We sell robots to integrators who equip mid-sized factories: machine tending, palletising, spot welding. They keep asking for a six-axis arm that stands on the floor and carries 50 kg, so I'd like you to design one. It needs 2,100 mm of reach from the base axis to the wrist centre. Count on the load's centre lying up to 150 mm ahead of the tool flange and 100 mm to the side. The base should swing through at least 300°, the three main axes should do 90°/s and the wrist axes 180°/s. If the power fails it has to hold its load. After a month switched off it must still know where it is, and looking after that mustn't expose anything live while the cabinet is on.

It runs from our cabinet on three-phase 400 V, 8 kVA at most. Tools bolt to an ISO 9409-1-100-6-M8 flange. Bring compressed air (8 mm hose), eight signals and 24 V at 1.5 A up to the elbow for them. The floor takes four M20 anchors, and the foot with its sockets has to fit a 700 mm square. Keep the arm under 700 kg, because many customers only have a one-tonne crane. Factories are dusty and things get splashed, so IP54. We run in every arm with an off-centre test load and check it with a laser tracker; please design the piece on the flange that does both.

We'd build 300 a year, and an arm without its cabinet should cost us less than 20,000 euros. We're a machine-building shop that works with castings. We can hob and harden gears, but we have no gear grinder.

# The design

**What hangs on the shoulder**

The worst case is the arm stretched level with 50 kg, its centre 150 mm beyond the flange. I place the shoulder (J2) 200 mm ahead of the base axis, then 880 mm to the elbow. From there the wrist centre is 1,010 mm along and 160 mm up, so the reach is 200 + 880 + √(1,010² + 160²) = 2,103 mm. The flange is 190 mm further on.

The load alone puts 50 × 9.81 × 2.24 = 1,100 N m on J2. With my mass budget for the links (lower arm 122 kg, elbow 70, forearm 25, hand 17) the total is about 2,850 N m. A counterweight half a metre behind J2 that balanced only half of this would weigh 1,425 / (9.81 × 0.5) = 290 kg. On an arm of about 550 kg that breaks the 700 kg limit, and J1 would have to swing it too. So J2 carries everything: a 26 N m servo on a 171:1 reducer at 80% efficiency gives 3,560 N m rated and 8,180 peak.

A parallel link would keep the elbow motor down at the shoulder. It adds a rod, a crank and four bearings, and limits how far the arm folds back. I put the J3 motor on the elbow's own axis instead. J3 needs about 1,050 N m; 12 × 141 × 0.8 gives 1,350.

J1 lifts nothing but has to start about 570 kg m². Its peak of 4,890 N m gives 8.6 rad/s², which reaches 125°/s in a quarter of a second, or rather longer with the rotor's and gears' own inertia.

The lower arm stands on one side of the shoulder, so one reducer bearing carries it and there is no second bearing to line up. It is a hollow ductile-iron casting with a nominal 12 mm wall. Aluminium would be lighter but has less than half the stiffness in the same section, and the mass limit leaves room for iron. Base and turret are iron for the same reason. Beyond the elbow each kilogram loads both J2 and J3, so elbow housing, forearm and wrist body are A356-T6. The hand, which is small and full of fitted seats, is iron again.

All of these are sand-cast: at 300 a year patterns pay, and metal moulds this large don't. That asks for draft, about 3 mm of stock on most machined faces and few cores. Aluminium needs a heat treatment that we must buy in.

**Three drives for a slim wrist**

Motors at the wrist would be simple, but those for J5 and J6 weigh 7 kg and would make the forearm thick just where it enters a machine. I set all three wrist motors behind the elbow's gearbox, their middles 32 to 40 mm behind the J3 axis. J4 turns the whole forearm. J5 and J6 run through it on two tubes, 32 × 2.5 and 18 × 3 mm, one inside the other. Mitre gears turn the corners, and three spur gears beside the wrist take J6 past the J5 axis.

The price is a differential: when J4 or J5 turns, the mitre gears roll on each other, and the controller must turn the later motors to make up for it.

With the load 340 mm ahead of the wrist centre and 100 mm aside, J5 holds 50 × 9.81 × 0.354 = 174 N m, plus about 15 for the hand. It has 3.2 × 1.5 × 59 × 0.8 = 227. J4 sees the same 189 N m with the wrist bent, and has 234. J6 needs 49 N m and has 126.

Forearm, wrist and load hang on J4's reducer bearing alone. At rest the load gives 50 × 9.81 × 1.145 = 560 N m and the links bring this to about 850. I estimate 3,200 in an emergency stop. So I order a bearing for 2,850 N m, 5,700 momentary; torque alone would allow a smaller unit. The forearm is 106 outside and 90 inside where its taper starts, a section modulus of 56,000 mm³, so the same stop stresses it to 57 MPa, against a yield of about 165. Fatigue at the 45 MPa of hard daily running is still to be worked out.

The wrist motors' three gear pairs share module 1.5 and a centre distance of 67.5 mm, so one hob cuts them all. Gears are 16MnCr5, hobbed and case-hardened here; flank grinding goes outside. The six mitre gears are stock parts with shims behind them, because bevels cut to order don't suit the cost aim. Reducers and servos are bought.

**Cables through a turning waist**

A cable loop outside the base would sweep the floor. I use a hollow J1 reducer, with the motor to one side on a 112:28 spur pair, and a fixed steel sleeve of 70 mm bore up the middle. Fourteen lines pass it without a splice. They twist 170° over at least 780 mm, or 218° a metre, where robot cable allows 360.

The lines for the elbow continue in a 54 mm conduit that hangs in a loop at J2, enters the lower arm's open mouth and leaves near its top. The exit window is 66 mm wide, so there are only 6 mm on each side even when the conduit passes squarely. I keep the window out of the arm's outer wall.

Three AA cells keep the encoders' turn counts. They sit outside the connector plate under their own cover, so nothing live is opened. At 0.3 mA, 2.5 Ah lasts about 8,000 hours. Cells and holder aren't in the model yet.

**When it overruns**

J2 and J3 strike polyurethane buffers about 2° past their range. The load alone brings J2's ½ × 50 × 2.24² × 1.83² = 420 J; what both can absorb isn't shown yet and must be calculated. J1 at full speed and reach holds ½ × 570 × 2.18² = 1,350 J, too much for a small buffer. A soft S355 post, 36 mm across, takes it by bending. At this thickness S355 yields at 345 MPa, so its plastic moment is 36³/6 × 345 = 2.7 kN m and it bends by about 29°, somewhat less as the steel hardens. Then it is renewed. The spinning rotor and gears add energy that this sum leaves out, so the post must be sized again with them.

**Putting it together**

The J1 reducer, its gear and the sleeve go into the upturned turret. This is lowered onto the base and screwed from inside, with the base on an open trestle. J2's reducer, the lower arm and the large motors follow, then the elbow, the wrist motors with their pinions, the forearm and the drive tubes. The wrist is built and shimmed on the bench. It joins the forearm with eight M8 screws and a dowel, so a new wrist sits at the same angle; J5 and J6 are then zeroed again with gauge pins. Two M16 hoist points lift the arm in its folded pose, with the test piece off.

**Against the brief**

- Payload: met at rest on every motor, with the least margin at J5 (189 of 227 N m). The reducers' own ratings must be confirmed on their makers' sheets.
- Reach: met, 2,103 mm. Base swing: met, 340°.
- Speed: the gearing allows it. J2 is the slowest main axis at 3,000 / 171 × 6 = 105°/s; the wrist axes are set to 200 and more. To be tested at full load, since J2's motor gives its rated power at 2,000 rpm and needs 2,565 for 90°/s. There 5.5 kW leaves 20.5 × 171 × 0.8 = 2,800 N m of the 2,850 needed, so its overload time must be checked first, or the motor enlarged.
- Holding on power loss: met. J2's brake holds 52 × 171 = 8,890 N m; J5's, which has the least to spare, holds 6 × 88.5 = 531 against 189.
- Position after a month off, and safe cell changes: met once the cells and their holder are added.
- Supply: 400 V met. 8 kVA is to be tested, since the motors' ratings add up to 14.75 kW and rely on not all working at once. Before that the worst cycle needs a sum, and the controller must cap its power.
- Tool flange: six M8 on a 100 mm circle, met. Air, ten signals and 24 V at 2 A at the elbow: met.
- Anchors: four M20, met. J2's peak torque alone pulls 8,180 / (2 × 0.43) = 9.5 kN on each of the two on the lifting side, and across a corner up to 8,180 / 0.608 = 13.5 kN on one. The emergency stop and the floor's strength are still to be reckoned in.
- Foot with sockets: met, 600 × 550 mm.
- Mass: about 600 kg by estimate with the test piece of 50 kg, so 550 for the arm alone. The castings may bring that nearer to 590, still within 700: met, and to be weighed.
- IP54: every axis has a seal, and the base cover relies on the sole around it; to be tested.
- Test piece: met, with a steel lever, a weight and a reflector nest. The lever with its small parts weighs only about 11 kg, so it carries a steel round of 50 − 11 = 39 kg, 150 mm across and 283 long. This sits in a recess 105 mm off the flange's axis, and three M12 screws hold it from behind. The common centre lies (39.2 × 181.5 + 10.8 × 23) / 50 = 147 mm ahead and (39.2 × 105 + 10.8 × 76) / 50 = 99 mm aside. The nest stands on the weight's front end, because beside the weight it would be hidden from the tracker on one side. A thread in the weight's flank takes an eye bolt for the crane.
- Cost: not costed, so the 20,000 euros stay open until quotes are added up. Stock mitre gears, shared gear sizes and sand castings serve it.

Weak spots that stay open: the conduit's tight passage and its bends, which need a highly flexible grade or a wider window; 1.5 mm of wall under the keyseat in the J5 input shaft, to be checked for strength; an emergency stop that uses the J4 bearing's momentary rating, for which its maker must state how many it bears; and J1's stop post, which serves once, if you agree to that.

design.py (build123d, millimetres) builds the pieces and their assembly, and ends with product, the parts list, where each made piece names the folder of its shop programs. Its other words: bodies: what moves as one, the first standing still; joins: how the copies of a body hold; joints: a tree, each at 0 in the pose drawn; couples: gears, screws, belts and cables; cables: drawn only; order: each copy with the way it comes from, and how far; show: about six seconds of the product at work; stands: false if it is held, hung or bolted down; mounted: what a wall, door or bench holds; yearly: how many are made in a year; spec: the ratings, loads, sizes and flows of such a product; drives: what moves each axis; tools: tool points with their payload. Part 1 of 5:

FILE: design.py
"""Six-axis industrial robot arm: 50 kg payload, 2100 mm reach to the wrist centre."""
import math
from collections import namedtuple
from functools import cache

from build123d import *


# ================================================================ axes
SHOULDER_X, SHOULDER_Z = 200, 570       # J2, ahead of J1 and above the floor
ARM_LENGTH = 880                        # J2 to J3
ELBOW_RISE = 160                        # J3 to the forearm's axis
FOREARM_LENGTH = 1010                   # J3 to the wrist centre
HAND_LENGTH = 190                       # wrist centre to the tool flange
ANCHOR_STUB = 3
ARM_LEAN, FOREARM_PITCH, TOOL_ROLL = 50, 6.5, 12
J2_RANGE, J3_RANGE = (-70, 130), (-165, 75)           # forward from upright; down from a right angle. On a level floor the controller ends J2 at 120, the rest is for a pedestal
OVERRUN = 2                             # degrees from the end of a range to its buffer

# Link frames. X is forward or along the link; Y is the robot's left, and the axis of J2, J3 and J5.
FLOOR = Pos(0, 0, ANCHOR_STUB) * Rot(0, 0, -90)
ARM = FLOOR * Pos(SHOULDER_X, 0, SHOULDER_Z) * Rot(0, -90 - ARM_LEAN, 0)
ELBOW = ARM * Pos(ARM_LENGTH, 0, 0) * Rot(0, 90 + ARM_LEAN - FOREARM_PITCH, 0)
FOREARM = ELBOW * Pos(0, 0, ELBOW_RISE)
WRIST = FOREARM * Pos(FOREARM_LENGTH, 0, 0)
TOOL = WRIST * Rot(TOOL_ROLL, 0, 0)

# ================================================================ standard sizes and machined features
PITCH = {3: 0.5, 4: 0.7, 5: 0.8, 6: 1, 8: 1.25, 10: 1.5, 12: 1.75, 16: 2, 20: 2.5}
TAP_DRILL = {3: 2.5, 4: 3.3, 5: 4.2, 6: 5, 8: 6.8, 10: 8.5, 12: 10.2, 16: 14}
CLEARANCE = {3: 3.4, 4: 4.5, 5: 5.5, 6: 6.6, 8: 9, 10: 11, 12: 13.5, 16: 17.5, 20: 22}
HEAD_D = {3: 5.5, 4: 7, 5: 8.5, 6: 10, 8: 13, 10: 16, 12: 18, 16: 24}        # ISO 4762
KEY_AF = {3: 2.5, 4: 3, 5: 4, 6: 5, 8: 6, 10: 8, 12: 10, 16: 14}
COUNTERBORE = {4: 8, 5: 10, 6: 11, 8: 15, 10: 18, 12: 20, 16: 28, 20: 48}
DRILL_POINT, JIG_POINT = 140, 118
STOCK = 3                               # machining stock on castings
DRAFT, SLAB_DRAFT = 1.5, 1
BREAK, CAST_ROUND = 0.5, 1              # edges that a hand meets: the chamfer on cut ones, the radius on cast lugs
PILOT_PLAY, LARGE_PLAY = 0.04, 0.1      # a pilot is this much under its H7 seat; the second from 170 across
TIGHT = 0.01                            # a bearing's inner ring is this tight on its shaft, k5; its outer ring slides in an H7 seat. In aluminium a tight ring has twice this
PRESS = 0.03                            # interference of a pin or a bush
ZERO_D = 6                              # each axis has two reamed holes, which a gauge pin joins at its zero
PLUG_M, PLUG_HIGH = 10, 8               # grease plugs
# The robot is shipped with J1 at zero, J2 back 50 degrees and J3 down 70 from its right angle, on its brakes. It is lifted by two swivel hoist rings of 1 t,
# one behind the drum and one on the arm's inner side, both above its centre of mass; the sling's legs are 2.0 and 1.8 m long. The rings come off before it runs.
HOIST_M, HOIST_THREAD, HOIST_SEAT_D = 16, 26, 36
GASKET, GASKET_SEAT = 1.5, 1.2          # flat rubber lies in a rebate, so that its cover is screwed metal to metal
WAYS = {"+X": (1, 0, 0), "-X": (-1, 0, 0), "+Y": (0, 1, 0), "-Y": (0, -1, 0), "+Z": (0, 0, 1), "-Z": (0, 0, -1)}

# Each feature has a plane whose normal points out of the metal; only an undercut's points into its flange.
Ring = namedtuple("Ring", "plane d inner stock", defaults=[0, STOCK])               # a round face, open inside "inner"
Flat = namedtuple("Flat", "plane length width stock", defaults=[STOCK])             # a face that is cut from end to end
Seat = namedtuple("Seat", "plane d depth inner chamfer fit", defaults=[0, 0.5, True])       # a bore; its floor is open inside "inner"
Holes = namedtuple("Holes", "plane points d depth tap thread ream point sink", defaults=[0, 0, False, DRILL_POINT, 0])      # sink: across the countersink
Spots = namedtuple("Spots", "plane points d high")                                  # spot faces and counterbores; the plane is their floor
Spigot = namedtuple("Spigot", "plane d high outer")                                 # a pilot that is left standing on a face
Rebate = namedtuple("Rebate", "plane length width radius depth wide")                # a gasket's seat, so wide round a window
Undercut = namedtuple("Undercut", "plane d collar width land bevel", defaults=[0, 0])       # the back of a flange, faced from outside, with its rim broken; above a land the collar is bevelled
Edging = namedtuple("Edging", "plane path points", defaults=[[(0, 0)]])             # a broken edge: lines and arcs about each point, with the metal on their left
Bolts = namedtuple("Bolts", "plane points m length grip")                           # the plane is under the heads


def facing(way, x=0, y=0, z=0):
    return Plane((x, y, z), x_dir=(0, 1, 0) if way[1] == "X" else (1, 0, 0), z_dir=WAYS[way])


def polar(radius, angle):
    return radius * math.cos(math.radians(angle)), radius * math.sin(math.radians(angle))


def swung(angle, x, z):
    (xx, xz), (zx, zz) = polar(x, angle), polar(z, angle + 90)
    return xx + zx, xz + zz


def radial(plane, radius, angle, height):
    """A plane that looks outward from the normal of another."""
    return Plane(plane.location * Rot(0, 0, angle) * Pos(radius, 0, height) * Rot(0, 90, 0))


def lug_face(x, z, y, angle, draft=DRAFT, level=0):
    """The side of a lug that is drawn along Y from a level: it starts at x, z and looks along the angle."""
    out, back = Vector(swung(angle, 1, 0)[0], 0, swung(angle, 1, 0)[1]), math.tan(math.radians(draft))
    return Plane(Vector(x, y, z) - out * (y - level) * back, out.cross(Vector(0, 1, 0)), out + Vector(0, back, 0))


def circle_of(pcd, count, first=None):
    """Points on a bolt circle; without a first angle they straddle the axes."""
    first = 180 / count if first is None else first
    return [polar(pcd / 2, first + k * 360 / count) for k in range(count)]


def in_threes(pcd, step):
    """The nine holes of a reducer's carrier, in threes between its crankshafts."""
    return [polar(pcd / 2, group + k * step) for group in (0, 120, 240) for k in (-1, 0, 1)]


def corners(length, width):
    return [(x * length / 2, y * width / 2) for x, y in ((1, 1), (-1, 1), (-1, -1), (1, -1))]


def tapped(plane, points, m, thread):
    return Holes(plane, points, TAP_DRILL[m], thread + 2 * PITCH[m], m, thread)


def tapped_for(bolts):
    return tapped(bolts.plane.offset(-bolts.grip), bolts.points, bolts.m, bolts.length - bolts.grip + 2 * PITCH[bolts.m])


def sunk(holes, below=0):
    """Holes whose mouths are broken by a countersink. A cast face may lie so far below their plane."""
    return holes._replace(sink=(holes.tap or holes.d) + 2 * (BREAK + below))


def arc(d, start, end):
    return Wire([Edge.make_three_point_arc(*(polar(d / 2, angle) for angle in (start, (start + end) / 2, end)))])


def rim_edge(plane, d):
    return Edging(plane, Wire.make_circle(d / 2))


def mouth_edges(plane, points, d):
    return Edging(plane, Wire.make_circle(d / 2, facing("-Z")), points)


def pad_edge(plane, length, width, radius, high=0, draft=DRAFT):
    """Round the top of a drafted pad, so high above its outline."""
    back = high * math.tan(math.radians(draft))
    return Edging(plane, pad(Plane.XY, length - 2 * back, width - 2 * back, radius - back).wire())


def grease_holes(plane, points, depth, below=0):
    return sunk(tapped(plane, points, PLUG_M, 14)._replace(depth=depth), below)


def zero_hole(plane, depth):
    return sunk(Holes(plane, [(0, 0)], ZERO_D, depth, ream=True, point=JIG_POINT))


def far_mouth(plane):
    """Where a zero hole will come out, the face is spotted and countersunk first."""
    return zero_hole(plane, 2)._replace(d=ZERO_D - 2, ream=False)


def hoist_hole(seat):
    return sunk(tapped(seat, [(0, 0)], HOIST_M, HOIST_THREAD))


def stud_hole(seat, buffer):
    return tapped(seat, [(0, 0)], buffer.m, buffer.stud + 3)


def clear_for(bolts):
    return Holes(bolts.plane, bolts.points, CLEARANCE[bolts.m], bolts.grip + 1)


def spots_for(bolts, high=STOCK):
    return Spots(bolts.plane, bolts.points, COUNTERBORE[bolts.m], high)


def spun(profile, plane=Plane.XY):
    """A solid of revolution about the plane's normal, from corners (diameter, height)."""
    points = [(d / 2, 0, z) for (d, z), before in zip(profile, [profile[-1], *profile]) if (d, z) != before]
    return Solid.revolve(Face(Wire.make_polygon(points)), 360, Axis.Z).moved(plane.location)


def rod(d, start, end, plane=Plane.XY, bore=0):
    return spun([(bore, start), (d, start), (d, end), (bore, end)], plane)


def block(x0, x1, y0, y1, z0, z1):
    return Solid.make_box(x1 - x0, y1 - y0, z1 - z0, Plane((x0, y0, z0)))


def cutter(feature):
    """The room that a machined feature takes, about the origin of its plane."""
    f = feature
    if isinstance(f, Ring):
        return rod(f.d, 0, f.stock + 1)
    if isinstance(f, Flat):
        return block(-f.length / 2, f.length / 2, -f.width / 2, f.width / 2, 0, f.stock + 1)
    if isinstance(f, Spots):
        return rod(f.d, 0, f.high + 1)
    if isinstance(f, Spigot):
        return spun([(f.d, 0), (f.outer, 0), (f.outer, f.high + 1), (f.d - 3, f.high + 1), (f.d, f.high - 0.5)])
    if isinstance(f, Rebate):
        return Solid.extrude(pad(Plane.XY, f.length, f.width, f.radius).face(), (0, 0, -f.depth))
    if isinstance(f, Undercut):
        return spun([(f.collar - 2 * f.bevel, -f.width), (f.d + 20, -f.width), (f.d + 20, BREAK + 1), (f.d + 2, BREAK + 1), (f.d - 2 * BREAK, 0), (f.collar, 0),
                     (f.collar, -f.land), (f.collar - 2 * f.bevel, -f.land - f.bevel)])
    if isinstance(f, Edging):
        up = Vector(WAYS["+Z"])
        section = Face(Wire.make_polygon([f.path @ 0 + (up.cross(f.path % 0) * left + up * high) * BREAK for left, high in ((4, 3), (-2, 3), (-2, -3))]))
        return Solid.revolve(section, 360, Axis.Z) if f.path.edges()[0].is_closed else Solid.sweep(section, f.path, transition=Transition.RIGHT)
    if isinstance(f, Seat):
        mouth = [(f.d, -f.chamfer), (f.d + 2 * f.chamfer, 0)] if f.chamfer else [(f.d, 0)]
        return spun([(0, -f.depth), (f.d, -f.depth), *mouth, (0, 0)])
    point = f.d / 2 / math.tan(math.radians(f.point / 2))
    wide = f.tap or f.d
    mouth = [(wide, (wide - f.sink) / 2), (f.sink + 2, 1), (0, 1)] if f.sink else [(wide, 0), (0, 0)]
    if f.tap and f.thread >= f.depth:
        return spun([(0, -f.depth), (f.tap, -f.depth), *mouth])
    return spun([(0, -f.depth - point), (f.d, -f.depth), *[(f.d, -f.thread), (f.tap, -f.thread)] * bool(f.tap), *mouth])


def machine(*features):
    """Cuts features from the piece that is being built."""
    for feature, tool in zip(features, map(cutter, features)):
        add([tool.moved(feature.plane.location * Pos(*p)) for p in getattr(feature, "points", [(0, 0)])], mode=Mode.SUBTRACT)


def edges_at(part, axis, level):
    return part.edges().filter_by(lambda e: all(abs(tuple(e @ t)[axis] - level) < 1e-4 for t in (0, 0.3, 1)))


def drafted(sketch, amount, edge=0, draft=DRAFT):
    """A boss that stands on the sketch, with draft and a rounded top edge."""
    with BuildPart(mode=Mode.PRIVATE) as boss:
        extrude(sketch, amount, taper=draft)
        if edge:
            fillet(boss.faces().sort_by(Axis((0, 0, 0), sketch.faces()[0].normal_at()))[-1].edges(), edge)
    return boss.part


def rounded_off(lug):
    """A lug that lies across the parting at Z = 0, with its sharp edges rounded."""
    blends = lug.faces().filter_by(GeomType.CYLINDER).edges().filter_by(Axis.Y)
    return lug.solid().fillet(CAST_ROUND, lug.edges() - blends - edges_at(lug, 2, 0))


def between(way, low, high, pull):
    """All that lies between two levels along an axis on the parting plane; both faces fall back from there with a degree of draft."""
    across, up, far = Vector(WAYS["+" + way]), Vector(WAYS["+" + pull]), 300
    along, back = across.cross(up), far * math.tan(math.radians(SLAB_DRAFT))
    section = [(low, 0), (low + back, -far), (high - back, -far), (high, 0), (high - back, far), (low + back, far)]
    return Solid.extrude(Face(Wire.make_polygon([across * u + up * v - along * 4 * far for u, v in section])), along * 8 * far)


def pad(plane, length, width, radius):
    with BuildSketch(plane, mode=Mode.PRIVATE) as sketch:
        RectangleRounded(length, width, radius)
    return sketch.sketch


def outline(plane, points, radius):
    with BuildSketch(plane, mode=Mode.PRIVATE) as sketch:
        Polygon(*points, align=None)
        if radius:
            fillet(sketch.vertices(), radius)
    face = sketch.sketch.faces()[0]
    return Sketch([face if face.normal_at().dot(plane.z_dir) > 0 else -face])


# ================================================================ bought drive units
# A reducer's z runs toward its output, from the back of its case flange.
Reducer = namedtuple("Reducer", "back_d back flange_d flange nose_d nose out_d out core_d input_d case_holes case_m out_holes out_m ratio kg")
J1_REDUCER = Reducer(310, 30, 350, 28, 296, 55, 260, 68, 250, 120, circle_of(328, 16), 12, circle_of(210, 12), 16, 35, 46)
J2_REDUCER = Reducer(322, 70, 364, 26, 318, 40, 280, 48, 280, 60, circle_of(342, 20), 12, circle_of(220, 14), 16, 171, 56)
J3_REDUCER = Reducer(196, 60, 238, 20, 194, 33, 160, 40, 160, 44, circle_of(218, 16), 10, in_threes(116, 26), 12, 141, 18)
J4_REDUCER = Reducer(180, 40, 220, 20, 180, 50, 176, 68, 150, 85, circle_of(202, 16), 8, circle_of(152, 12), 10, 59, 21)
J5_REDUCER = Reducer(124, 16, 162, 12, 136, 31, 102, 38, 108, 30, circle_of(149, 12), 6, in_threes(84, 19), 8, 59, 5.4)
J6_REDUCER = Reducer(110, 22, 134, 12, 110, 30, 98, 36, 94, 15, circle_of(123, 12), 5, circle_of(80, 6, 15), 8, 63, 3.8)
REDUCER_PILOT = 25                      # the longest length of a case that fits its seat
SLEEVE_D, SLEEVE_BORE, J4_BORE = 80, 70, 65         # the ways through the hollow reducers

# A servomotor's z runs along its shaft, from its flange face; its sockets stand on the +y side.
Motor = namedtuple("Motor", "frame flange length pilot pcd m shaft_d shaft rotor_d stack end_m outlet kg")
J1_MOTOR = Motor(180, 20, 300, 114.3, 200, 12, 35, 79, 100, 100, 12, "+Z", 24)
J2_MOTOR = J1_MOTOR._replace(stack=130, kg=28)
J3_MOTOR = Motor(130, 14, 275, 110, 145, 8, 24, 55, 72, 120, 8, "+Y", 13)
WRIST_MOTOR = Motor(80, 10, 175, 70, 90, 5, 19, 35, 44, 80, 6, "+Y", 3.8)
J6_MOTOR = WRIST_MOTOR._replace(length=160, stack=65, outlet="-X", kg=3.3)
MOTOR_PILOT = 3                         # height of a motor's pilot, and of its shaft's shoulder
TERMINAL_BOX = (120, 92, 126)           # on the two large motors: across, high, long
END_COVER = (150, 4)                    # likewise, the round cover over the encoder: across, high
# Keys of DIN 6885 by shaft: wide, high, depth in the hub. The wrist's shaft of 30 takes the next smaller key, which suits its thin wall.
KEYS = {35: (10, 8, 3.3), 30: (6, 6, 2.8), 24: (8, 7, 3.3), 19: (6, 6, 2.8), 15: (5, 5, 2.3)}

Bearing = namedtuple("Bearing", "bore d width")
B6802, B6902, B6000 = Bearing(15, 24, 5), Bearing(15, 28, 7), Bearing(10, 26, 8)
B6906, B6809, B6820 = Bearing(30, 47, 9), Bearing(45, 58, 7), Bearing(100, 125, 13)
SEAL_15, SEAL_30, SEAL_45, SEAL_80 = Bearing(15, 24, 5), Bearing(30, 47, 7), Bearing(45, 58, 5), Bearing(SLEEVE_D, 100, 10)        # lip seals

# A buffer is struck on its face and lies against a cast lug; its stud only keeps it there.
Buffer = namedtuple("Buffer", "d high m stud")
J1_BUFFER, J2_BUFFER, J3_BUFFER = Buffer(40, 6, 8, 10), Buffer(50, 40, 10, 12), Buffer(40, 25, 8, 12)


def case_bolts(reducer, plane, length):
    return Bolts(plane.offset(reducer.flange), reducer.case_holes, reducer.case_m, length, reducer.flange)


def output_bolts(reducer, plane, length, grip):
    return Bolts(plane.offset(reducer.out + grip), reducer.out_holes, reducer.out_m, length, grip)


def motor_bolts(motor, seat, length):
    return Bolts(seat.offset(motor.flange), circle_of(motor.pcd, 4), motor.m, length, motor.flange)


def case_seats(reducer, plane, recess=0):
    """The bore for a reducer's pilot and, if its flange is sunk."""
    cored = reducer.back_d - 2 * STOCK
    pilot = Seat(plane, reducer.back_d, min(reducer.back, REDUCER_PILOT) + 1, cored, 1)
    return (Seat(plane.offset(recess), reducer.flange_d + 3, recess, cored, 1, False), pilot) if recess else pilot


# ================================================================ base, in FLOOR
FOOT, FOOT_RADIUS, FOOT_HEIGHT, FOOT_DRAFT = 550, 65, 28, 3
ANCHOR_PITCH, JACK_X, JACK_STEP = 430, 247, 27
DECK_Z, DECK_THICK, DECK_PILOT = 215, 27, 5
SKIRT_FOOT, SKIRT_CORNER, SKIRT_TOP, BASE_WALL = 430, 150, 384, 16
SKIRT_TOP_CORNER = SKIRT_TOP / 2 - 6
DECK, DECK_CORNER = (top + (foot - top) * STOCK / (DECK_Z + STOCK - FOOT_HEIGHT) for foot, top in ((SKIRT_FOOT, SKIRT_TOP), (SKIRT_CORNER, SKIRT_TOP_CORNER)))
POST_AT, POST_SIZE, POST_TOP = (108, -218), (78, 104), 172
NECK_WIDTH, NECK_TOP, WINDOW, WINDOW_Z = 304, 190, (250, 104), 84       # connector housing
# The J1 stop is a soft steel post in a deep socket. It takes an overrun at full speed and reach, 1350 J, by bending about 25 degrees, and is then renewed
STOP_X, STOP_D, STOP_SUNK, STOP_HIGH, STOP_BOSS, STOP_SCREW = -245, 36, 55, 62, (98, 110, 212), (8, 10, 176)
J1_ZERO_X = -211
CABLE_WELL = 130
DRAIN_Y, DRAIN_Z, DRAIN_MOUTH, DRAIN_SEAL = -105, 200, -195, (14, 2)    # old J1 grease leaves through the reducer's carrier and the deck
EARTH_AT, EARTH_Z, LUG_THICK, LUG_LENGTH = (-95, -105), 175, 1, 18      # a boss under the deck takes the earth lead
SOLE_RECESS, BASE_COVER_D, BASE_COVER_THICK = (490, 10), 488, 4         # the sole, bolted to the floor, keeps splashes from the cover

J1_PLANE = facing("-Z", z=DECK_Z - DECK_PILOT + J1_REDUCER.out)
CONNECTOR_FACE = facing("-X", -FOOT / 2, 0, WINDOW_Z)
ANCHOR_SEAT = facing("+Z", z=FOOT_HEIGHT - 2)
PLATE_SIZE, PLATE_THICK = (290, 144), 6
PLATE_REBATE = Rebate(CONNECTOR_FACE, PLATE_SIZE[0] - 8, PLATE_SIZE[1] - 8, 6, GASKET_SEAT, 21)
BASE_COVER_SEAT = facing("-Z", z=SOLE_RECESS[1])
BASE_COVER_BOLTS = Bolts(BASE_COVER_SEAT.offset(BASE_COVER_THICK), circle_of(466, 8), 5, 12, BASE_COVER_THICK)
J1_OUTPUT_BOLTS = output_bolts(J1_REDUCER, J1_PLANE, 45, DECK_THICK - DECK_PILOT)
PLATE_BOLTS = Bolts(CONNECTOR_FACE.offset(PLATE_THICK), corners(270, 124) + corners(90, 124), 6, 16, PLATE_THICK)
STOP_SEAT, STOP_SCREW_SEAT = facing("+Z", STOP_X, 0, STOP_BOSS[2]), facing("-X", -FOOT / 2, 0, STOP_SCREW[2])
STOP_WALL = FOOT / 2 + STOP_X - STOP_D / 2
EARTH_SEAT = facing("-Z", *EARTH_AT, EARTH_Z)
EARTH_BOLTS = Bolts(EARTH_SEAT.offset(LUG_THICK), [(0, 0)], 5, 10, LUG_THICK)
DRAIN_SEAT = facing("+Z", 0, DRAIN_Y, DECK_Z - DECK_PILOT - 0.75 * DRAIN_SEAL[1])
J1_DRAIN = grease_holes(facing("-Y", 0, DRAIN_MOUTH, DRAIN_Z), [(0, 0)], DRAIN_Y - DRAIN_MOUTH + 3, 1.2)
DOWEL_HOLES = sunk(Holes(facing("+Z", z=FOOT_HEIGHT), corners(2 * JACK_X, ANCHOR_PITCH + 2 * JACK_STEP), 12, FOOT_HEIGHT + STOCK + 1))
# Four M16 jack screws in these holes level the foot before it is anchored.
JACK_HOLES = sunk(Holes(DOWEL_HOLES.plane, corners(2 * JACK_X, ANCHOR_PITCH - 2 * JACK_STEP), TAP_DRILL[16], FOOT_HEIGHT + 4 * PITCH[16], 16, FOOT_HEIGHT + 2 * PITCH[16]))

BASE_CUTS = {
    "sole": Flat(facing("-Z"), FOOT + 20, FOOT + 10),
    "J1 output screw seats": spots_for(J1_OUTPUT_BOLTS),
    "cover recess": Seat(facing("-Z"), *SOLE_RECESS, SKIRT_FOOT - 2 * BASE_WALL, 0.5, False),
    "cover screws": tapped_for(BASE_COVER_BOLTS),
    "deck": Ring(facing("+Z", z=DECK_Z), SKIRT_TOP + 8, CABLE_WELL),
    "J1 carrier pilot": Seat(facing("+Z", z=DECK_Z), J1_REDUCER.out_d, DECK_PILOT, CABLE_WELL, 1),
    "J1 output screw holes": Holes(facing("+Z", z=DECK_Z - DECK_PILOT), J1_REDUCER.out_holes, CLEARANCE[16], DECK_THICK),
    "anchor seats": Spots(ANCHOR_SEAT, corners(ANCHOR_PITCH, ANCHOR_PITCH), COUNTERBORE[20], STOCK),
    "anchor holes": Holes(ANCHOR_SEAT, corners(ANCHOR_PITCH, ANCHOR_PITCH), CLEARANCE[20], FOOT_HEIGHT),
    "stop socket": Seat(STOP_SEAT, STOP_D, STOP_SUNK),
    "stop set screw": sunk(tapped(STOP_SCREW_SEAT, [(0, 0)], STOP_SCREW[0], STOP_WALL + 3)),
    "zero hole": zero_hole(facing("+Z", J1_ZERO_X, 0, STOP_BOSS[2]), 14),
    "drain seal": Spots(DRAIN_SEAT, [(0, 0)], DRAIN_SEAL[0] + 2 * DRAIN_SEAL[1], 0.75 * DRAIN_SEAL[1]),
    "drain": Holes(DRAIN_SEAT, [(0, 0)], TAP_DRILL[PLUG_M], DRAIN_SEAT.origin.Z - DRAIN_Z),
    "earth boss": Spots(EARTH_SEAT, [(0, 0)], 28, STOCK),
    "earth screw": tapped_for(EARTH_BOLTS),
    "connector face": Flat(facing("-X", -FOOT / 2, 0, NECK_TOP / 2), FOOT, NECK_TOP + 20, 2 * STOCK),
    "gasket seat": PLATE_REBATE,
    "connector plate screws": tapped_for(PLATE_BOLTS),
    "edge of the sole": pad_edge(facing("-Z"), FOOT, FOOT, FOOT_RADIUS, STOCK, FOOT_DRAFT),
    "edge of the deck": pad_edge(facing("+Z", z=DECK_Z), DECK, DECK, DECK_CORNER),
    "edges of the anchor seats": mouth_edges(DOWEL_HOLES.plane, corners(ANCHOR_PITCH, ANCHOR_PITCH), COUNTERBORE[20]),
}


@cache
def base_outside():
    with BuildPart() as base:
        add(drafted(pad(Plane.XY.offset(-STOCK), FOOT, FOOT, FOOT_RADIUS), FOOT_HEIGHT + STOCK, 6, FOOT_DRAFT))
        loft([pad(Plane.XY.offset(FOOT_HEIGHT), SKIRT_FOOT, SKIRT_FOOT, SKIRT_CORNER), pad(Plane.XY.offset(DECK_Z + STOCK), SKIRT_TOP, SKIRT_TOP, SKIRT_TOP_CORNER)])
        fillet(edges_at(base, 2, FOOT_HEIGHT).filter_by(lambda e: max(map(abs, e @ 0.5)) < SKIRT_FOOT / 2 + 1), 14)
        add(drafted(pad(Plane((*POST_AT, 10)), *POST_SIZE, 14), POST_TOP - 10, 6))
        fillet(base.edges(Select.NEW), 6)
        add(drafted(pad(Plane((-FOOT / 2 - 2 * STOCK + 70, 0, -STOCK)), 140, NECK_WIDTH + 10, 12), NECK_TOP + STOCK, 6, 1.2))
        add(drafted(pad(Plane((1 - FOOT / 2 + STOP_BOSS[0] / 2, 0, NECK_TOP - 10)), *STOP_BOSS[:2], 12), STOP_BOSS[2] - NECK_TOP + 10, 3))
    return base.part


@cache
def base_room():
    foot, top = SKIRT_FOOT - 2 * BASE_WALL, SKIRT_TOP - 2 * BASE_WALL
    with BuildPart() as room:
        loft([pad(Plane.XY.offset(-STOCK), foot + 6, foot + 6, SKIRT_CORNER - 20), pad(Plane.XY.offset(DECK_Z - DECK_THICK - STOCK), top + 8, top + 8, top / 2 - 8)])
        fillet(edges_at(room, 2, DECK_Z - DECK_THICK - STOCK), 12)
        add(rod(CABLE_WELL, DECK_Z - 2 * DECK_THICK, DECK_Z + 2 * STOCK))
        extrude(pad(CONNECTOR_FACE.offset(3 * STOCK), *WINDOW, 14), -170)
        add(spun([(0, -16), (26, -16), (20, STOCK), (0, STOCK)], EARTH_SEAT), mode=Mode.SUBTRACT)
    return room.part


def make_base():
    with BuildPart() as base:
        add(base_outside())
        add(base_room(), mode=Mode.SUBTRACT)
        machine(*BASE_CUTS.values(), DOWEL_HOLES, JACK_HOLES, J1_DRAIN)
    return base.part


# ================================================================ turret, in FLOOR
PAN_D, PAN_BOTTOM, PAN_SHOULDER, PAN_TOP = 400, DECK_Z + 8, 312, 415
DRUM_D, DRUM_BACK, DRUM_FRONT, DRUM_TAPER = 388, -92, 64, 3.5
DRUM_WALL, DRUM_PLATE = 22, 26                                          # the wall is thick enough to feed the J2 motor's plate as it freezes
J1_GEARS, J1_MOTOR_ANGLE, J1_MOTOR_Z = (2.5, 112, 28), -125, 430        # module and teeth
J1_MOTOR_AT = polar(J1_GEARS[0] * (J1_GEARS[1] + J1_GEARS[2]) / 2, J1_MOTOR_ANGLE)
J1_BEARING_Z, CAP_D, CAP_COLLAR = 357, 90, 3
# The reducer locates the centre gear. The outer ring of the gear's bearing floats in its seat, under a wave spring
SPRING_ROOM, WAVE_SPRING = 3, (124, 115, 0.8, 5)                        # outside, inside, thick, waves
J1_SEAT_FLOOR = J1_BEARING_Z + B6820.width + SPRING_ROOM
J1_SEAL_Z = J1_SEAT_FLOOR + 2
J2_CASE_Y = 40
J1_LUG, J1_BUFFER_Z = (268, 229, 13), 254                               # the lug that meets the stop post: reach, underside, half thickness
J2_BUFFER_Y, FRONT_STOP, REAR_STOP_X = 105, (177, 341), 15              # the J2 buffers stand on two lugs on the pan
J2_ZERO = (202, 48)                                                     # from J2, and behind the upright arm
J2_ZERO_RIB = (46, 30, 14)                                              # that hole's rib is half sunk in the drum
DRUM_PLUG = (54, -40)                                                   # the grease plug in the drum's side: angle, Y
DRUM_HOIST, DRUM_HOIST_BOSS = (163, 100), 40                            # the hoist ring's seat, from J2 and up from the front, and the metal under it
HARNESS_PAD_X, HARNESS_PAD_Z, HARNESS_PAD, HARNESS_PAD_HIGH = -110, 316, (82, 62, 12), 110
# The block under the J1 motor: its sides and ends, the radius round its ends, its draft, and the floor of the pinion's room.
BLOCK_HALF = J1_MOTOR.frame / 2 + 3
BLOCK_X, BLOCK_Y = (J1_MOTOR_AT[0] - BLOCK_HALF - 2, J1_MOTOR_AT[0] + BLOCK_HALF), (J1_MOTOR_AT[1] - BLOCK_HALF, 8)
BLOCK_EDGE, BLOCK_DRAFT, BLOCK_FLOOR = 5, 1.1, 314
BLOCK_TOP = [(BLOCK_X[side] + (2 * side - 1) * BLOCK_Y[end] * math.tan(math.radians(BLOCK_DRAFT)), BLOCK_Y[end]) for side, end in ((0, 0), (1, 0), (1, 1), (0, 1))]

J2_PLANE = facing("+Y", SHOULDER_X, J2_CASE_Y, SHOULDER_Z)
J1_MOTOR_SEAT = facing("+Z", *J1_MOTOR_AT, J1_MOTOR_Z)
J2_MOTOR_SEAT = facing("-Y", SHOULDER_X, DRUM_BACK, SHOULDER_Z)
J1_BUFFER_SEATS = [facing(side, -STOP_X, 0, J1_BUFFER_Z).offset(J1_LUG[2]) for side in ("+Y", "-Y")]
J2_BUFFER_SEATS = [lug_face(*FRONT_STOP, J2_BUFFER_Y, 0), lug_face(REAR_STOP_X, PAN_TOP - 0.2, J2_BUFFER_Y, 90, 1)]
J2_ZERO_SEAT = facing("+Y", SHOULDER_X + polar(J2_ZERO[0], 90 + J2_ZERO[1])[0], DRUM_FRONT - 2, SHOULDER_Z + polar(J2_ZERO[0], 90 + J2_ZERO[1])[1])
DRUM_HOIST_SEAT = facing("-Y", SHOULDER_X + polar(*DRUM_HOIST)[0], DRUM_BACK + 4, SHOULDER_Z + polar(*DRUM_HOIST)[1])
HARNESS_SEAT = facing("+Y", HARNESS_PAD_X, PAN_D / 2, HARNESS_PAD_Z)
BRACKET_THICK = 6
J1_CASE_BOLTS = case_bolts(J1_REDUCER, J1_PLANE, 45)
J2_CASE_BOLTS = case_bolts(J2_REDUCER, J2_PLANE, 45)
J1_MOTOR_BOLTS = motor_bolts(J1_MOTOR, J1_MOTOR_SEAT, 40)
J2_MOTOR_BOLTS = motor_bolts(J2_MOTOR, J2_MOTOR_SEAT, 35)
HARNESS_BOLTS = Bolts(HARNESS_SEAT.offset(BRACKET_THICK), [(-20, 0), (20, 0)], 8, 16, BRACKET_THICK)
J1_GREASE = grease_holes(facing("+Z", z=PAN_TOP), [polar(84, 110), polar(84, 160)], 27)
J2_GREASE = grease_holes(J2_MOTOR_SEAT, [(0, 125), (0, -125)], 30)
DRUM_GREASE = grease_holes(radial(facing("-Y", SHOULDER_X, 0, SHOULDER_Z), DRUM_D / 2 - 0.5, DRUM_PLUG[0], -DRUM_PLUG[1]), [(0, 0)], 24, 0.6)
J1_SEATS, J2_SEATS = case_seats(J1_REDUCER, J1_PLANE, J1_PLANE.origin.Z - PAN_BOTTOM), case_seats(J2_REDUCER, J2_PLANE, DRUM_FRONT - J2_CASE_Y)

TURRET_CUTS = {
    "skirt": Ring(facing("-Z", z=PAN_BOTTOM), PAN_D + 30, J1_REDUCER.flange_d - STOCK, 2 * STOCK),
    "J1 flange recess": J1_SEATS[0],
    "J1 case pilot": J1_SEATS[1],
    "J1 case screws": tapped_for(J1_CASE_BOLTS),
    "bearing boss": Ring(facing("-Z", z=J1_BEARING_Z), B6820.d + 34, B6820.d - 2 * STOCK),
    "centre gear bearing": Seat(facing("-Z", z=J1_BEARING_Z), B6820.d, B6820.width + SPRING_ROOM, SEAL_80.d - 2 * STOCK),
    "bearing relief": Seat(facing("-Z", z=J1_SEAT_FLOOR), WAVE_SPRING[1] - 1, 2, SEAL_80.d - 2 * STOCK, 0, False),
    "sleeve seal": Seat(facing("-Z", z=J1_SEAL_Z), SEAL_80.d, SEAL_80.width + CAP_COLLAR, CAP_D - 2 * STOCK),
    "sleeve cap": Seat(facing("-Z", z=J1_SEAL_Z + SEAL_80.width + CAP_COLLAR), CAP_D, J1_MOTOR_Z + 1 - J1_SEAL_Z - SEAL_80.width - CAP_COLLAR, CAP_D - 2 * STOCK, 0),
    "J1 motor face": Flat(Plane((J1_MOTOR_AT[0], -50, J1_MOTOR_Z), (0, 1, 0), (0, 0, 1)), 400, J1_MOTOR.frame + 14, 9),
    "J1 motor pilot": Seat(J1_MOTOR_SEAT, J1_MOTOR.pilot, 6, J1_MOTOR.pilot - 8),
    "J1 motor screws": tapped_for(J1_MOTOR_BOLTS),
    "drum rim": Ring(J2_PLANE.offset(DRUM_FRONT - J2_CASE_Y), DRUM_D + 4, J2_REDUCER.flange_d - STOCK),
    "J2 flange recess": J2_SEATS[0],
    "J2 case pilot": J2_SEATS[1],
    "J2 case screws": tapped_for(J2_CASE_BOLTS),
    "harness pad": Flat(HARNESS_SEAT, HARNESS_PAD[0] + 4, 80),
    "harness bracket screws": tapped_for(HARNESS_BOLTS),
    "J2 motor face": Ring(J2_MOTOR_SEAT, 290, J2_MOTOR.pilot - 8),
    "J2 motor pilot": Seat(J2_MOTOR_SEAT, J2_MOTOR.pilot, 6, J2_MOTOR.pilot - 8),
    "J2 motor screws": tapped_for(J2_MOTOR_BOLTS),
    "hoist ring seat": Spots(DRUM_HOIST_SEAT, [(0, 0)], HOIST_SEAT_D, STOCK),
    "edge of the skirt": rim_edge(facing("-Z", z=PAN_BOTTOM), PAN_D),
    "edge of the J1 motor face": Edging(facing("+Z", z=J1_MOTOR_Z), outline(Plane.XY, BLOCK_TOP, BLOCK_EDGE).wire()),
    "edge of the drum": rim_edge(J2_PLANE.offset(DRUM_FRONT - J2_CASE_Y), DRUM_D - DRUM_TAPER * DRUM_FRONT / (DRUM_FRONT + STOCK)),
    "edge of the harness pad": pad_edge(HARNESS_SEAT, *HARNESS_PAD, HARNESS_PAD_HIGH),
    "edge of the hoist ring seat": mouth_edges(DRUM_HOIST_SEAT.offset(2), [(0, 0)], HOIST_SEAT_D),
}
TURRET_HOLES = [
    J1_GREASE, J2_GREASE, DRUM_GREASE, tapped(J1_BUFFER_SEATS[0], [(0, 0)], J1_BUFFER.m, 2 * J1_LUG[2] + 3), *(stud_hole(seat, J2_BUFFER) for seat in J2_BUFFER_SEATS),
    far_mouth(facing("-Z", J1_ZERO_X, 0, PAN_BOTTOM + 3)), zero_hole(facing("+Z", J1_ZERO_X, 0, PAN_BOTTOM + 23), 23), zero_hole(J2_ZERO_SEAT, 16), hoist_hole(DRUM_HOIST_SEAT),
]


def both_ways(way, points, radius, low, high, edge=0, draft=DRAFT, level=0):
    """Two drafted halves that stand back to back on a parting plane: the outline is in X and Z (way "Y") or X and Y."""
    plane = Plane.XZ.offset(-level) if way == "Y" else Plane.XY.offset(level)
    face = outline(plane, points, radius).faces()[0]
    up = face if face.normal_at().dot(Vector(WAYS["+" + way])) > 0 else -face
    return [drafted(Sketch([side]), size, edge, draft) for side, size in ((up, high - level), (-up, level - low)) if size]


@cache
def turret_outside():
    drum = facing("+Y", SHOULDER_X, 0, SHOULDER_Z)
    x, (rear, front) = J1_MOTOR_AT[0], BLOCK_X
    with BuildPart() as turret:
        add(spun([(0, PAN_BOTTOM - 2 * STOCK), (PAN_D, PAN_BOTTOM - 2 * STOCK), (PAN_D, PAN_SHOULDER), (340, 362), (183, PAN_TOP), (0, PAN_TOP)]))
        fillet(edges_at(turret, 2, PAN_SHOULDER) + edges_at(turret, 2, 362), 30)
        add(both_ways("Y", [(REAR_STOP_X + u, z) for u, z in ((-30, 340), (30, 340), (30, PAN_TOP + 12), (-30, PAN_TOP + 12))], 4, 0, J2_BUFFER_Y + 28, 3))
        add(between("Z", PAN_BOTTOM - 5.8, PAN_TOP - 0.2, "Y"), mode=Mode.INTERSECT)
        with BuildPart() as barrel:
            add(spun([(0, DRUM_BACK - STOCK), (280, DRUM_BACK - STOCK), (290, DRUM_BACK + 2), (DRUM_D - 5, DRUM_BACK + 2), (DRUM_D, 0), (DRUM_D - DRUM_TAPER, DRUM_FRONT + STOCK), (0, DRUM_FRONT + STOCK)], drum))
            fillet(edges_at(barrel, 1, DRUM_BACK + 2).sort_by(SortBy.LENGTH)[-1], 14)
        add(both_ways("Y", [(74, 444), (74, 380), (150, 262), (196, 262), (318, 440)], 12, -70, 52, 8))         # web under the drum
        add(both_ways("Y", [(rear, J1_MOTOR_Z + 8), (rear, 350), (x - 55, 296), (x + 55, 296), (front, 350), (front, J1_MOTOR_Z + 8)], 8, *BLOCK_Y, BLOCK_EDGE, BLOCK_DRAFT))
        add(both_ways("Y", [(u, FRONT_STOP[1] + v) for u, v in ((100, -30), (FRONT_STOP[0], -30), (FRONT_STOP[0], 30), (100, 30))], 5, 0, J2_BUFFER_Y + 28, 1))
        add(both_ways("Y", [(185, J1_LUG[1]), J1_LUG[:2], (J1_LUG[0], 384), (240, 384), (185, 290)], 8, -J1_LUG[2], J1_LUG[2], 2))
        add(both_ways("Y", [(J1_ZERO_X + u, PAN_BOTTOM + v) for u, v in ((-9, 3), (22, 3), (22, 23), (-9, 23))], 3, -12, 12, 2))
        add(drafted(pad(Plane(drum.location * Rot(0, 0, -90 - J2_ZERO[1]) * Pos(DRUM_D / 2, 0)), *J2_ZERO_RIB), J2_ZERO_SEAT.origin.Y, CAST_ROUND, 2 * DRAFT))
        add(drafted(pad(HARNESS_SEAT.offset(-HARNESS_PAD_HIGH), *HARNESS_PAD), HARNESS_PAD_HIGH + STOCK))
    return turret.part


@cache
def turret_rooms():
    """The gear room under the J1 motor, and the room in the drum."""
    cored, boss = J1_REDUCER.back_d - 2 * STOCK, J1_BEARING_Z - STOCK
    step, seal = J1_PLANE.origin.Z - STOCK, J1_SEAT_FLOOR - STOCK
    with BuildPart() as pan:
        add(spun([(0, PAN_BOTTOM - 10), (J1_REDUCER.flange_d - STOCK, PAN_BOTTOM - 10), (J1_REDUCER.flange_d - STOCK, step), (cored, step), (cored, 310), (336, 318), (336, 332), (cored, 352), (178, 394), (158, 394), (150, boss),
                  (B6820.d - 2 * STOCK, boss), (B6820.d - 2 * STOCK, seal), (SEAL_80.d - 2 * STOCK, seal), (SEAL_80.d - 2 * STOCK, J1_SEAL_Z + SEAL_80.width), (CAP_D - 2 * STOCK, J1_SEAL_Z + SEAL_80.width),
                  (CAP_D - 2 * STOCK, J1_MOTOR_Z + 12), (0, J1_MOTOR_Z + 12)]))
        add(rod(J1_MOTOR.pilot - 8, BLOCK_FLOOR - J1_MOTOR_Z, 12, J1_MOTOR_SEAT))
        extrude(outline(facing("-Y", *J1_MOTOR_AT, BLOCK_FLOOR), [(-42, 3), (42, 3), (68, 40), (68, 56), (-68, 56), (-68, 40)], 8), 69)     # evens the walls of the motor's block
        extrude(outline(Plane.XZ.offset(-34), [(125, 322), (218, 322), (256, 378), (160, 378), (96, 372)], 10), 86)                     # in the web
        extrude(pad(J1_MOTOR_SEAT.offset(-78), 140, 140, 24), 44)                                                 # under the motor
        extrude(pad(facing("+Z", -134, -56, J1_MOTOR_Z - 78), 72, 76, 20), 44)
    cored, wall, wide = J2_REDUCER.back_d - 2 * STOCK, DRUM_BACK + DRUM_PLATE - J2_CASE_Y, J2_REDUCER.flange_d - STOCK
    back, hollow = DRUM_BACK + 2 + DRUM_WALL - J2_CASE_Y, DRUM_D - 2 * DRUM_WALL - 4
    drum = spun([(0, wall - 34), (J2_MOTOR.pilot - 8, wall - 34), (J2_MOTOR.pilot - 8, wall), (230, wall), (250, back), (hollow - 10, back), (hollow, back + 5), (hollow, -50), (cored, -34),
                 (cored, STOCK), (wide, STOCK), (wide, 30), (0, 30)], J2_PLANE)
    return pan.part, drum - spun([(0, -DRUM_HOIST_BOSS), (HOIST_SEAT_D - 4, -DRUM_HOIST_BOSS), (HOIST_SEAT_D + 8, 0), (0, 0)], DRUM_HOIST_SEAT)


def make_turret():
    with BuildPart() as turret:
        add(turret_outside())
        add(turret_rooms(), mode=Mode.SUBTRACT)
        machine(*TURRET_CUTS.values(), *TURRET_HOLES)
    return turret.part


# ================================================================ lower arm, in ARM; its front is -Z
# Sections: along the arm, inner and outer side, half depth at the inner and at the outer side.
ARM_ROWS = [(10, 100, 326, 140, 128), (100, 120, 331, 128, 113), (190, 150, 338, 104, 82), (300, 180, 345, 91, 77), (430, 202, 348, 83, 74),
            (560, 208, 341, 80, 71), (690, 203, 318, 80, 71), (790, 197, 286, 80, 72), (880, 195, 251, 82, 76)]
# The tunnel has further sections between these, which keep the wall even
TUNNEL_ROWS = sorted([(70, 116, 282, 108, 70), (190, 152, 318, 100, 70), (365, 193, 347, 87, 76), (495, 207, 346, 81, 72), (625, 206, 332, 80, 71), *ARM_ROWS[3:]])
ARM_WALL, ARM_EDGE, ARM_CROWN = 12, 17, 4
ARM_CHEEKS = [(136, 266, 82), (120, 212, 98)]                           # the middle of the thick wall on either side, where the tunnel leaves the mouth
HUB_D, HUB_BORE, HUB_FACE, HUB_FLOOR = 304, 268, 84, 114
MOUTH_LOW, MOUTH_SLOPE = 141, 29                # the slanted rim, where it is lowest
TOP_D, TOP_BORE, TOP_FACE, TOP_FLOOR, TOP_RIM = 186, 150, 191, 217, 254
EAR_Y, EAR_TIP = (86, 124), 250                 # a pointed ear in front and a blunt one behind meet the J2 buffers
DOG_Y, DOG_REACH = 138, (134, 178)              # a dog on the arm's inner side meets the J3 buffers: its tip, and its sides from J3
J3_ZERO_Y = 146
EXIT_X, EXIT_Y, EXIT_SIZE = 660, 260, (140, 66)             # where the conduit leaves, clear of the outer wall
ARM_PADS = ((325, 356), (660, 338))                         # pads for the user's fittings: along the arm, face
LUG_TOP = 361.5                                             # both are cast this high, for the casting to be clamped by
LUG_HALF, LUG_RADIUS, LUG_DRAFT = (15, 46), 2, 1.1
HOLDER_PAD = (815, 250, 96)
ARM_HOIST, ARM_HOIST_BOSS = (560, 196), 36                  # the hoist ring's seat, along the arm and its face, and the metal under it
J3_CASE_Y = 155
TIE_X, TIE_Y, TIE_HALF = (120, 186), (114, 172), 80         # a block ties the ears to the arm
LUG_END = LUG_HALF[0] - LUG_HALF[1] * math.tan(math.radians(LUG_DRAFT))
LUG_FACE = [(LUG_HALF[0], 0), (LUG_END, LUG_HALF[1]), (-LUG_END, LUG_HALF[1]), (-LUG_HALF[0], 0), (-LUG_END, -LUG_HALF[1]), (LUG_END, -LUG_HALF[1])]
EAR_ZERO_X, EAR_ZERO_Z = polar(*J2_ZERO)
EAR_ZERO_Y = [y + side * EAR_ZERO_Z * math.tan(math.radians(SLAB_DRAFT)) for y, side in zip(EAR_Y, (1, -1))]

ARM_J2_PLANE, ARM_J3_PLANE = facing("+Y", y=J2_CASE_Y), facing("+Y", ARM_LENGTH, J3_CASE_Y)
J2_OUTPUT_BOLTS = output_bolts(J2_REDUCER, ARM_J2_PLANE, 45, HUB_FLOOR - 2 - J2_CASE_Y - J2_REDUCER.out)
J3_OUTPUT_BOLTS = output_bolts(J3_REDUCER, ARM_J3_PLANE, 40, TOP_FLOOR - 2 - J3_CASE_Y - J3_REDUCER.out)
MOUTH_SEAT = Plane(facing("+Y", 5, HUB_FLOOR + 3, 22).location * Rot(0, 0, 20))
EXIT_SEAT, ARM_HOIST_SEAT = facing("+Z", *HOLDER_PAD), facing("-Y", *ARM_HOIST)
MOUTH_BOLTS = Bolts(MOUTH_SEAT.offset(BRACKET_THICK), [(0, -24), (0, 24)], 8, 16, BRACKET_THICK)
EXIT_BOLTS = Bolts(EXIT_SEAT.offset(BRACKET_THICK), [(-20, 0), (20, 0)], 8, 16, BRACKET_THICK)

ARM_CUTS = {
    "J2 face": Ring(facing("-Y", y=HUB_FACE), HUB_D + 8, 0, 2 * STOCK),
    "J2 carrier pilot": Seat(facing("-Y", y=HUB_FACE), J2_REDUCER.out_d, J2_CASE_Y + J2_REDUCER.out - HUB_FACE, 0, 1),
    "J2 output screw holes": Holes(facing("-Y", y=J2_CASE_Y + J2_REDUCER.out), J2_REDUCER.out_holes, CLEARANCE[16], J2_OUTPUT_BOLTS.grip + 4),
    "J3 face": Ring(facing("-Y", ARM_LENGTH, TOP_FACE), TOP_D + 4, 0, 2 * STOCK),
    "J3 carrier pilot": Seat(facing("-Y", ARM_LENGTH, TOP_FACE), J3_REDUCER.out_d, J3_CASE_Y + J3_REDUCER.out - TOP_FACE, 0, 1),
    "J3 output screw holes": Holes(facing("-Y", ARM_LENGTH, J3_CASE_Y + J3_REDUCER.out), J3_REDUCER.out_holes, CLEARANCE[12], J3_OUTPUT_BOLTS.grip + 4),
    "hoist ring seat": Ring(ARM_HOIST_SEAT, HOIST_SEAT_D + 8),
    "hoist ring": hoist_hole(ARM_HOIST_SEAT),
    "J2 output screw seats": spots_for(J2_OUTPUT_BOLTS),
    "mouth bracket pad": Ring(MOUTH_SEAT, 102),
    "mouth bracket screws": tapped_for(MOUTH_BOLTS),
    "J3 output screw seats": spots_for(J3_OUTPUT_BOLTS),
    **{f"user pad {k + 1}": Flat(Plane((x, y, 0), (0, 0, 1), (0, 1, 0)), 96, 31, LUG_TOP - y) for k, (x, y) in enumerate(ARM_PADS)},
    **{f"user pad {k + 1} screws": sunk(tapped(facing("+Y", x, y), [(0, -30), (0, 30)], 8, 12)) for k, (x, y) in enumerate(ARM_PADS)},
    "exit bracket screws": tapped_for(EXIT_BOLTS),
    "far mouth of the J2 zero hole": far_mouth(facing("-Y", EAR_ZERO_X, EAR_ZERO_Y[0], EAR_ZERO_Z)),
    "J2 zero hole": zero_hole(facing("+Y", EAR_ZERO_X, EAR_ZERO_Y[1], EAR_ZERO_Z), EAR_Y[1] - EAR_Y[0]),
    "J3 zero hole": zero_hole(facing("-X", ARM_LENGTH - DOG_REACH[1], J3_ZERO_Y), DOG_REACH[1] - DOG_REACH[0] + 3),
    "edge of the J2 face": rim_edge(facing("-Y", y=HUB_FACE), HUB_D),
    "edge of the J3 face": rim_edge(facing("-Y", ARM_LENGTH, TOP_FACE), TOP_D),
    "edge of the hoist ring seat": rim_edge(ARM_HOIST_SEAT, HOIST_SEAT_D + 4),
    "edges of the J2 screw seats": mouth_edges(facing("+Y", y=HUB_FLOOR), J2_OUTPUT_BOLTS.points, COUNTERBORE[J2_OUTPUT_BOLTS.m]),
    "edges of the J3 screw seats": mouth_edges(facing("+Y", ARM_LENGTH, TOP_FLOOR), J3_OUTPUT_BOLTS.points, COUNTERBORE[J3_OUTPUT_BOLTS.m]),
    **{f"edge of user pad {k + 1}": Edging(facing("+Y", x, y), outline(Plane.XY, LUG_FACE, LUG_RADIUS).wire()) for k, (x, y) in enumerate(ARM_PADS)},
}


def arm_loft(rows, wall=0):
    """Loft through rounded sections whose four sides are crowned, which gives the draft."""
    sections = []
    for x, inner, outer, deep, shallow in rows:
        inner, outer, deep, shallow = inner + wall, outer - wall, deep - wall, shallow - wall
        with BuildSketch(Plane.YZ.offset(x), mode=Mode.PRIVATE) as section:
            with BuildLine():
                Polyline((inner + ARM_CROWN, deep), (inner, 0), (inner + ARM_CROWN, -deep))
                ThreePointArc((inner + ARM_CROWN, -deep), ((inner + outer) / 2, -(deep + shallow) / 2 - (outer - inner) / 22), (outer - ARM_CROWN, -shallow))
                Polyline((outer - ARM_CROWN, -shallow), (outer, 0), (outer - ARM_CROWN, shallow))
                ThreePointArc((outer - ARM_CROWN, shallow), ((inner + outer) / 2, (deep + shallow) / 2 + (outer - inner) / 22), (inner + ARM_CROWN, deep))
            make_face()
            fillet([v for v in section.vertices() if abs(v.Y) > 1], ARM_EDGE - wall * 0.8)
        sections.append(section.sketch.faces()[0].outer_wire())
    return Solid.make_loft(sections)


def mouth_plane():
    return Plane((-HUB_D / 2, MOUTH_LOW, 0), (*polar(1, MOUTH_SLOPE), 0), (*polar(1, 90 + MOUTH_SLOPE), 0))


def ears():
    """Each ear's flank lies flat on its buffer when the arm has overrun its range."""
    front, rear = (seat.offset(J2_BUFFER.high).origin - J2_PLANE.origin for seat in J2_BUFFER_SEATS)
    root, tip = (swung(J2_RANGE[1] + OVERRUN - 90, front.X, -reach) for reach in (120, EAR_TIP))
    outer, inner = (swung(J2_RANGE[0] - OVERRUN - 90, rear.X + side * 27, rear.Z) for side in (-1, 1))
    flat = outline(Plane.XZ, [root, tip, (tip[0] + 6, tip[1] + 5), (tip[0] + 11, 0), outer, inner, (root[0] - 5, 0)], 3).face()
    return rounded_off(Solid.extrude(flat, (0, 2 * EAR_Y[1], 0)) & between("Y", *EAR_Y, "Z"))


def dog():
    """Likewise the dog's two faces, on the buffers of the elbow."""
    faces = []
    for seat, pitch in zip(J3_BUFFER_SEATS, (J3_RANGE[1] + OVERRUN, J3_RANGE[0] - OVERRUN)):
        face = seat.offset(J3_BUFFER.high)
        ends = (face.origin + face.x_dir * side * J3_BUFFER.d / 2 for side in (-1, 1))
        faces.append(sorted(swung(270 - pitch, end.X, end.Z) for end in ends))
    (front_far, front_near), (rear_far, rear_near) = faces
    flat = outline(Plane.XZ.shift_origin((ARM_LENGTH, 0, 0)), [front_far, front_near, (-DOG_REACH[0], 0), rear_near, rear_far, (-DOG_REACH[1], 0)], 0).face()
    return rounded_off(Solid.extrude(flat, (0, TOP_FLOOR, 0)) & between("Y", DOG_Y, TOP_FLOOR - 4, "Z"))


@cache
def arm_outside():
    hub, top = facing("+Y"), facing("+Y", ARM_LENGTH)
    with BuildPart() as arm:
        add(arm_loft(ARM_ROWS))
        add(rod(HUB_D, 0, 345, hub) & between("Y", HUB_FACE - 5.5, 400, "Z"))
        with BuildPart(mode=Mode.SUBTRACT):
            with BuildSketch(Plane(mouth_plane().origin, mouth_plane().z_dir, mouth_plane().x_dir).offset(-50)):
                Polygon((0, 0), (-5, 200), (200, 200), (200, -200), (-5, -200), align=None)
            extrude(amount=600)
        add(spun([(0, 0), (TOP_D, 0), (TOP_D, TOP_RIM - 6), (TOP_D - 14, TOP_RIM + 2), (0, TOP_RIM + 2)], top) & between("Y", TOP_FACE - 5, TOP_RIM + 1, "Z"))
        add(ears())
        add(both_ways("Z", [(TIE_X[i], TIE_Y[k]) for i, k in ((0, 0), (1, 0), (1, 1), (0, 1))], 4, -TIE_HALF, TIE_HALF, 3))
        add(dog())
        for x, y in ARM_PADS:
            add(both_ways("Z", [(x + side * LUG_HALF[0], v) for side, v in ((-1, y - 26), (1, y - 26), (1, LUG_TOP), (-1, LUG_TOP))], 3, -LUG_HALF[1], LUG_HALF[1], LUG_RADIUS, LUG_DRAFT))
        add(drafted(pad(EXIT_SEAT.offset(-36), 78, 44, 10), 36, CAST_ROUND))
        add(rod(HOIST_SEAT_D + 4, -ARM_HOIST_BOSS, 2 * STOCK, ARM_HOIST_SEAT) & between("Y", ARM_HOIST[1] - STOCK, 400, "Z"))
    return arm.part


@cache
def arm_rooms():
    """The mouth with the tunnel up the arm and its exit, and the recess at the top."""
    with BuildPart() as tunnel:
        add(arm_loft(TUNNEL_ROWS, ARM_WALL) & block(0, 772, 0, 400, -200, 200))
        add(spun([(0, HUB_FLOOR), (HUB_BORE - 10, HUB_FLOOR), (HUB_BORE, HUB_FLOOR + 5), (HUB_BORE, 350), (0, 350)], facing("+Y")))
        add(spun([(0, -4), (100, -4), (88, STOCK), (0, STOCK)], MOUTH_SEAT), mode=Mode.SUBTRACT)
        add(spun([(0, -ARM_HOIST_BOSS), (HOIST_SEAT_D - 8, -ARM_HOIST_BOSS), (HOIST_SEAT_D + 24, 0), (0, 0)], ARM_HOIST_SEAT), mode=Mode.SUBTRACT)
        extrude(pad(facing("+Z", EXIT_X, EXIT_Y, 20), *EXIT_SIZE, 30), 80)
    return tunnel.part, spun([(0, TOP_FLOOR), (TOP_BORE - 6, TOP_FLOOR), (TOP_BORE, TOP_FLOOR + 3), (TOP_BORE + 4, 290), (0, 290)], facing("+Y", ARM_LENGTH))


def make_lower_arm():
    with BuildPart() as arm:
        add(arm_outside())
        add(arm_rooms(), mode=Mode.SUBTRACT)
        machine(*ARM_CUTS.values())
    return arm.part


# ================================================================ elbow housing, in ELBOW
BOX_BACK, BOX_FRONT, BOX_HALF, BOX_BOTTOM, BOX_TOP, BOX_WALL = 48, 205, 112, 66, 283, 14
ELBOW_PARTING, ELBOW_HUB_D, ELBOW_RIM, J3_MOTOR_Y, J3_MOTOR_WALL = 85, 260, 173, 45, 20
WRIST_MODULE, WRIST_CENTRES = 1.5, 67.5
WRIST_TEETH = {"J4": (59, 31), "J5": (54, 36), "J6": (46, 44)}          # gear and pinion
WRIST_MOTOR_ANGLES = {"J4": 218, "J5": 135, "J6": 45}                   # about the forearm, from +Y
J3_LUGS = [[(132, 2), (179, 2), (179, 62), (132, 62)], [(44, 141), (44, 188), (76, 188), (88, 141)]]        # under the gearbox and beside its rear edge; each backs a buffer
J3_BUFFER_Y, J3_BUFFER_X, J3_BUFFER_Z = 159, 155, 165
J4_COLLAR_D, J4_COLLAR_X = 228, 147                                     # the gearbox widens to a collar, which takes the J4 reducer's flange
J4_ZERO_X = 192                                                         # J4 is set by a gauge with two pins, on the side away from the arm
HOLDER_FOOT, HOLDER_SCREWS, HOLDER_AXIS, CONDUIT_D = (34, 104, 8), 86, 47, 54           # a bought conduit holder: along, across, thick
HOLDER_SLEEVE = (10, 14, 2)                                             # a headed steel sleeve in each hole of its foot takes the screw's load: across, its head across and thick
HOLDER_GRIP = HOLDER_FOOT[2] + HOLDER_SLEEVE[2]
HOOD_CLAMP = (120, -8)                                                  # one such holder clamps the motors' leads under the hood
HOOD_THICK = 4
BOX_DRAFT, WRIST_SEAT_D = 1.1, 106
RIM_FREE, FLANK_STEP = (-4, 292), (-7, -68)                              # angles about J3: where the hub's rim is clear of the flank, and where the flank stands above it
# The flank that flows from the gearbox into the hub, and the web under the gearbox: Y, corners in X and Z, their radius.
ELBOW_FLANK = [(ELBOW_PARTING, [(202, 250), (202, 66), (100, -80), (46, -20), (46, 250)], 24), (124, [(176, 186), (182, 62), (96, -62), (48, -10), (48, 196)], 24),
               (ELBOW_RIM + STOCK, [(112, 146), (166, 60), (92, -30), (50, 0), (50, 166)], 20)]
ELBOW_WEB = [(ELBOW_PARTING, [(202, 130), (202, 66), (100, -80), (46, -20), (70, 130)], 24), (4, [(196, 110), (196, 78), (176, 54), (104, 54), (104, 110)], 10)]
ELBOW_HOLLOW = [(48, [(176, 110), (176, 76), (146, 34), (100, 50), (100, 110)], 8), (88, [(177, 200), (177, 70), (104, -46), (68, -10), (68, 200)], 12),
                (124, [(160, 170), (166, 64), (98, -36), (68, -6), (68, 178)], 12), (145, [(134, 150), (156, 62), (96, -22), (68, 0), (68, 160)], 12)]

J3_PLANE, J4_PLANE = facing("+Y", y=J3_CASE_Y), facing("+X", BOX_FRONT, 0, ELBOW_RISE)
J3_MOTOR_SEAT, BOX_LID = facing("-Y", y=J3_MOTOR_Y), facing("+Z", z=BOX_TOP)
WRIST_MOTOR_SEATS = {j: facing("-X", BOX_BACK, polar(WRIST_CENTRES, a)[0], ELBOW_RISE + polar(WRIST_CENTRES, a)[1]) for j, a in WRIST_MOTOR_ANGLES.items()}
J3_BUFFER_SEATS = [lug_face(J3_BUFFER_X, J3_LUGS[0][0][1], J3_BUFFER_Y, -90, level=ELBOW_PARTING), lug_face(J3_LUGS[1][0][0], J3_BUFFER_Z, J3_BUFFER_Y, 180, level=ELBOW_PARTING)]
J3_CASE_BOLTS = case_bolts(J3_REDUCER, J3_PLANE, 40)
J4_CASE_BOLTS = case_bolts(J4_REDUCER, J4_PLANE, 35)
J3_MOTOR_BOLTS = motor_bolts(J3_MOTOR, J3_MOTOR_SEAT, 25)
WRIST_MOTOR_BOLTS = {j: motor_bolts(WRIST_MOTOR, seat, 20) for j, seat in WRIST_MOTOR_SEATS.items()}
HOOD_BOLTS = Bolts(BOX_LID.offset(HOOD_THICK + HOLDER_GRIP), [(HOOD_CLAMP[0] + side * HOLDER_SCREWS / 2, HOOD_CLAMP[1]) for side in (-1, 1)], 6, 25, HOOD_THICK + HOLDER_GRIP)
HOOD_FOOT_BOLTS = Bolts(BOX_LID.offset(HOOD_THICK), [(90, HOOD_CLAMP[1] + side * 30) for side in (-1, 1)], 6, 16, HOOD_THICK)
STAY_BOLTS = Bolts(BOX_LID.offset(BRACKET_THICK), [(84, 56), (84, 78)], 6, 14, BRACKET_THICK)
J3_GREASE = grease_holes(J3_MOTOR_SEAT, [(0, 74), (0, -74)], 30)
BOX_GREASE = [grease_holes(BOX_LID, [(165, -72)], 30), grease_holes(facing("-Y", y=-BOX_HALF), [(130, 108)], 24)]
J3_SEATS = case_seats(J3_REDUCER, J3_PLANE, ELBOW_RIM - J3_CASE_Y)
BOX_CAST_BACK = lug_face(BOX_BACK - 2 * STOCK, ELBOW_RISE, 0, 180, -BOX_DRAFT, ELBOW_PARTING)
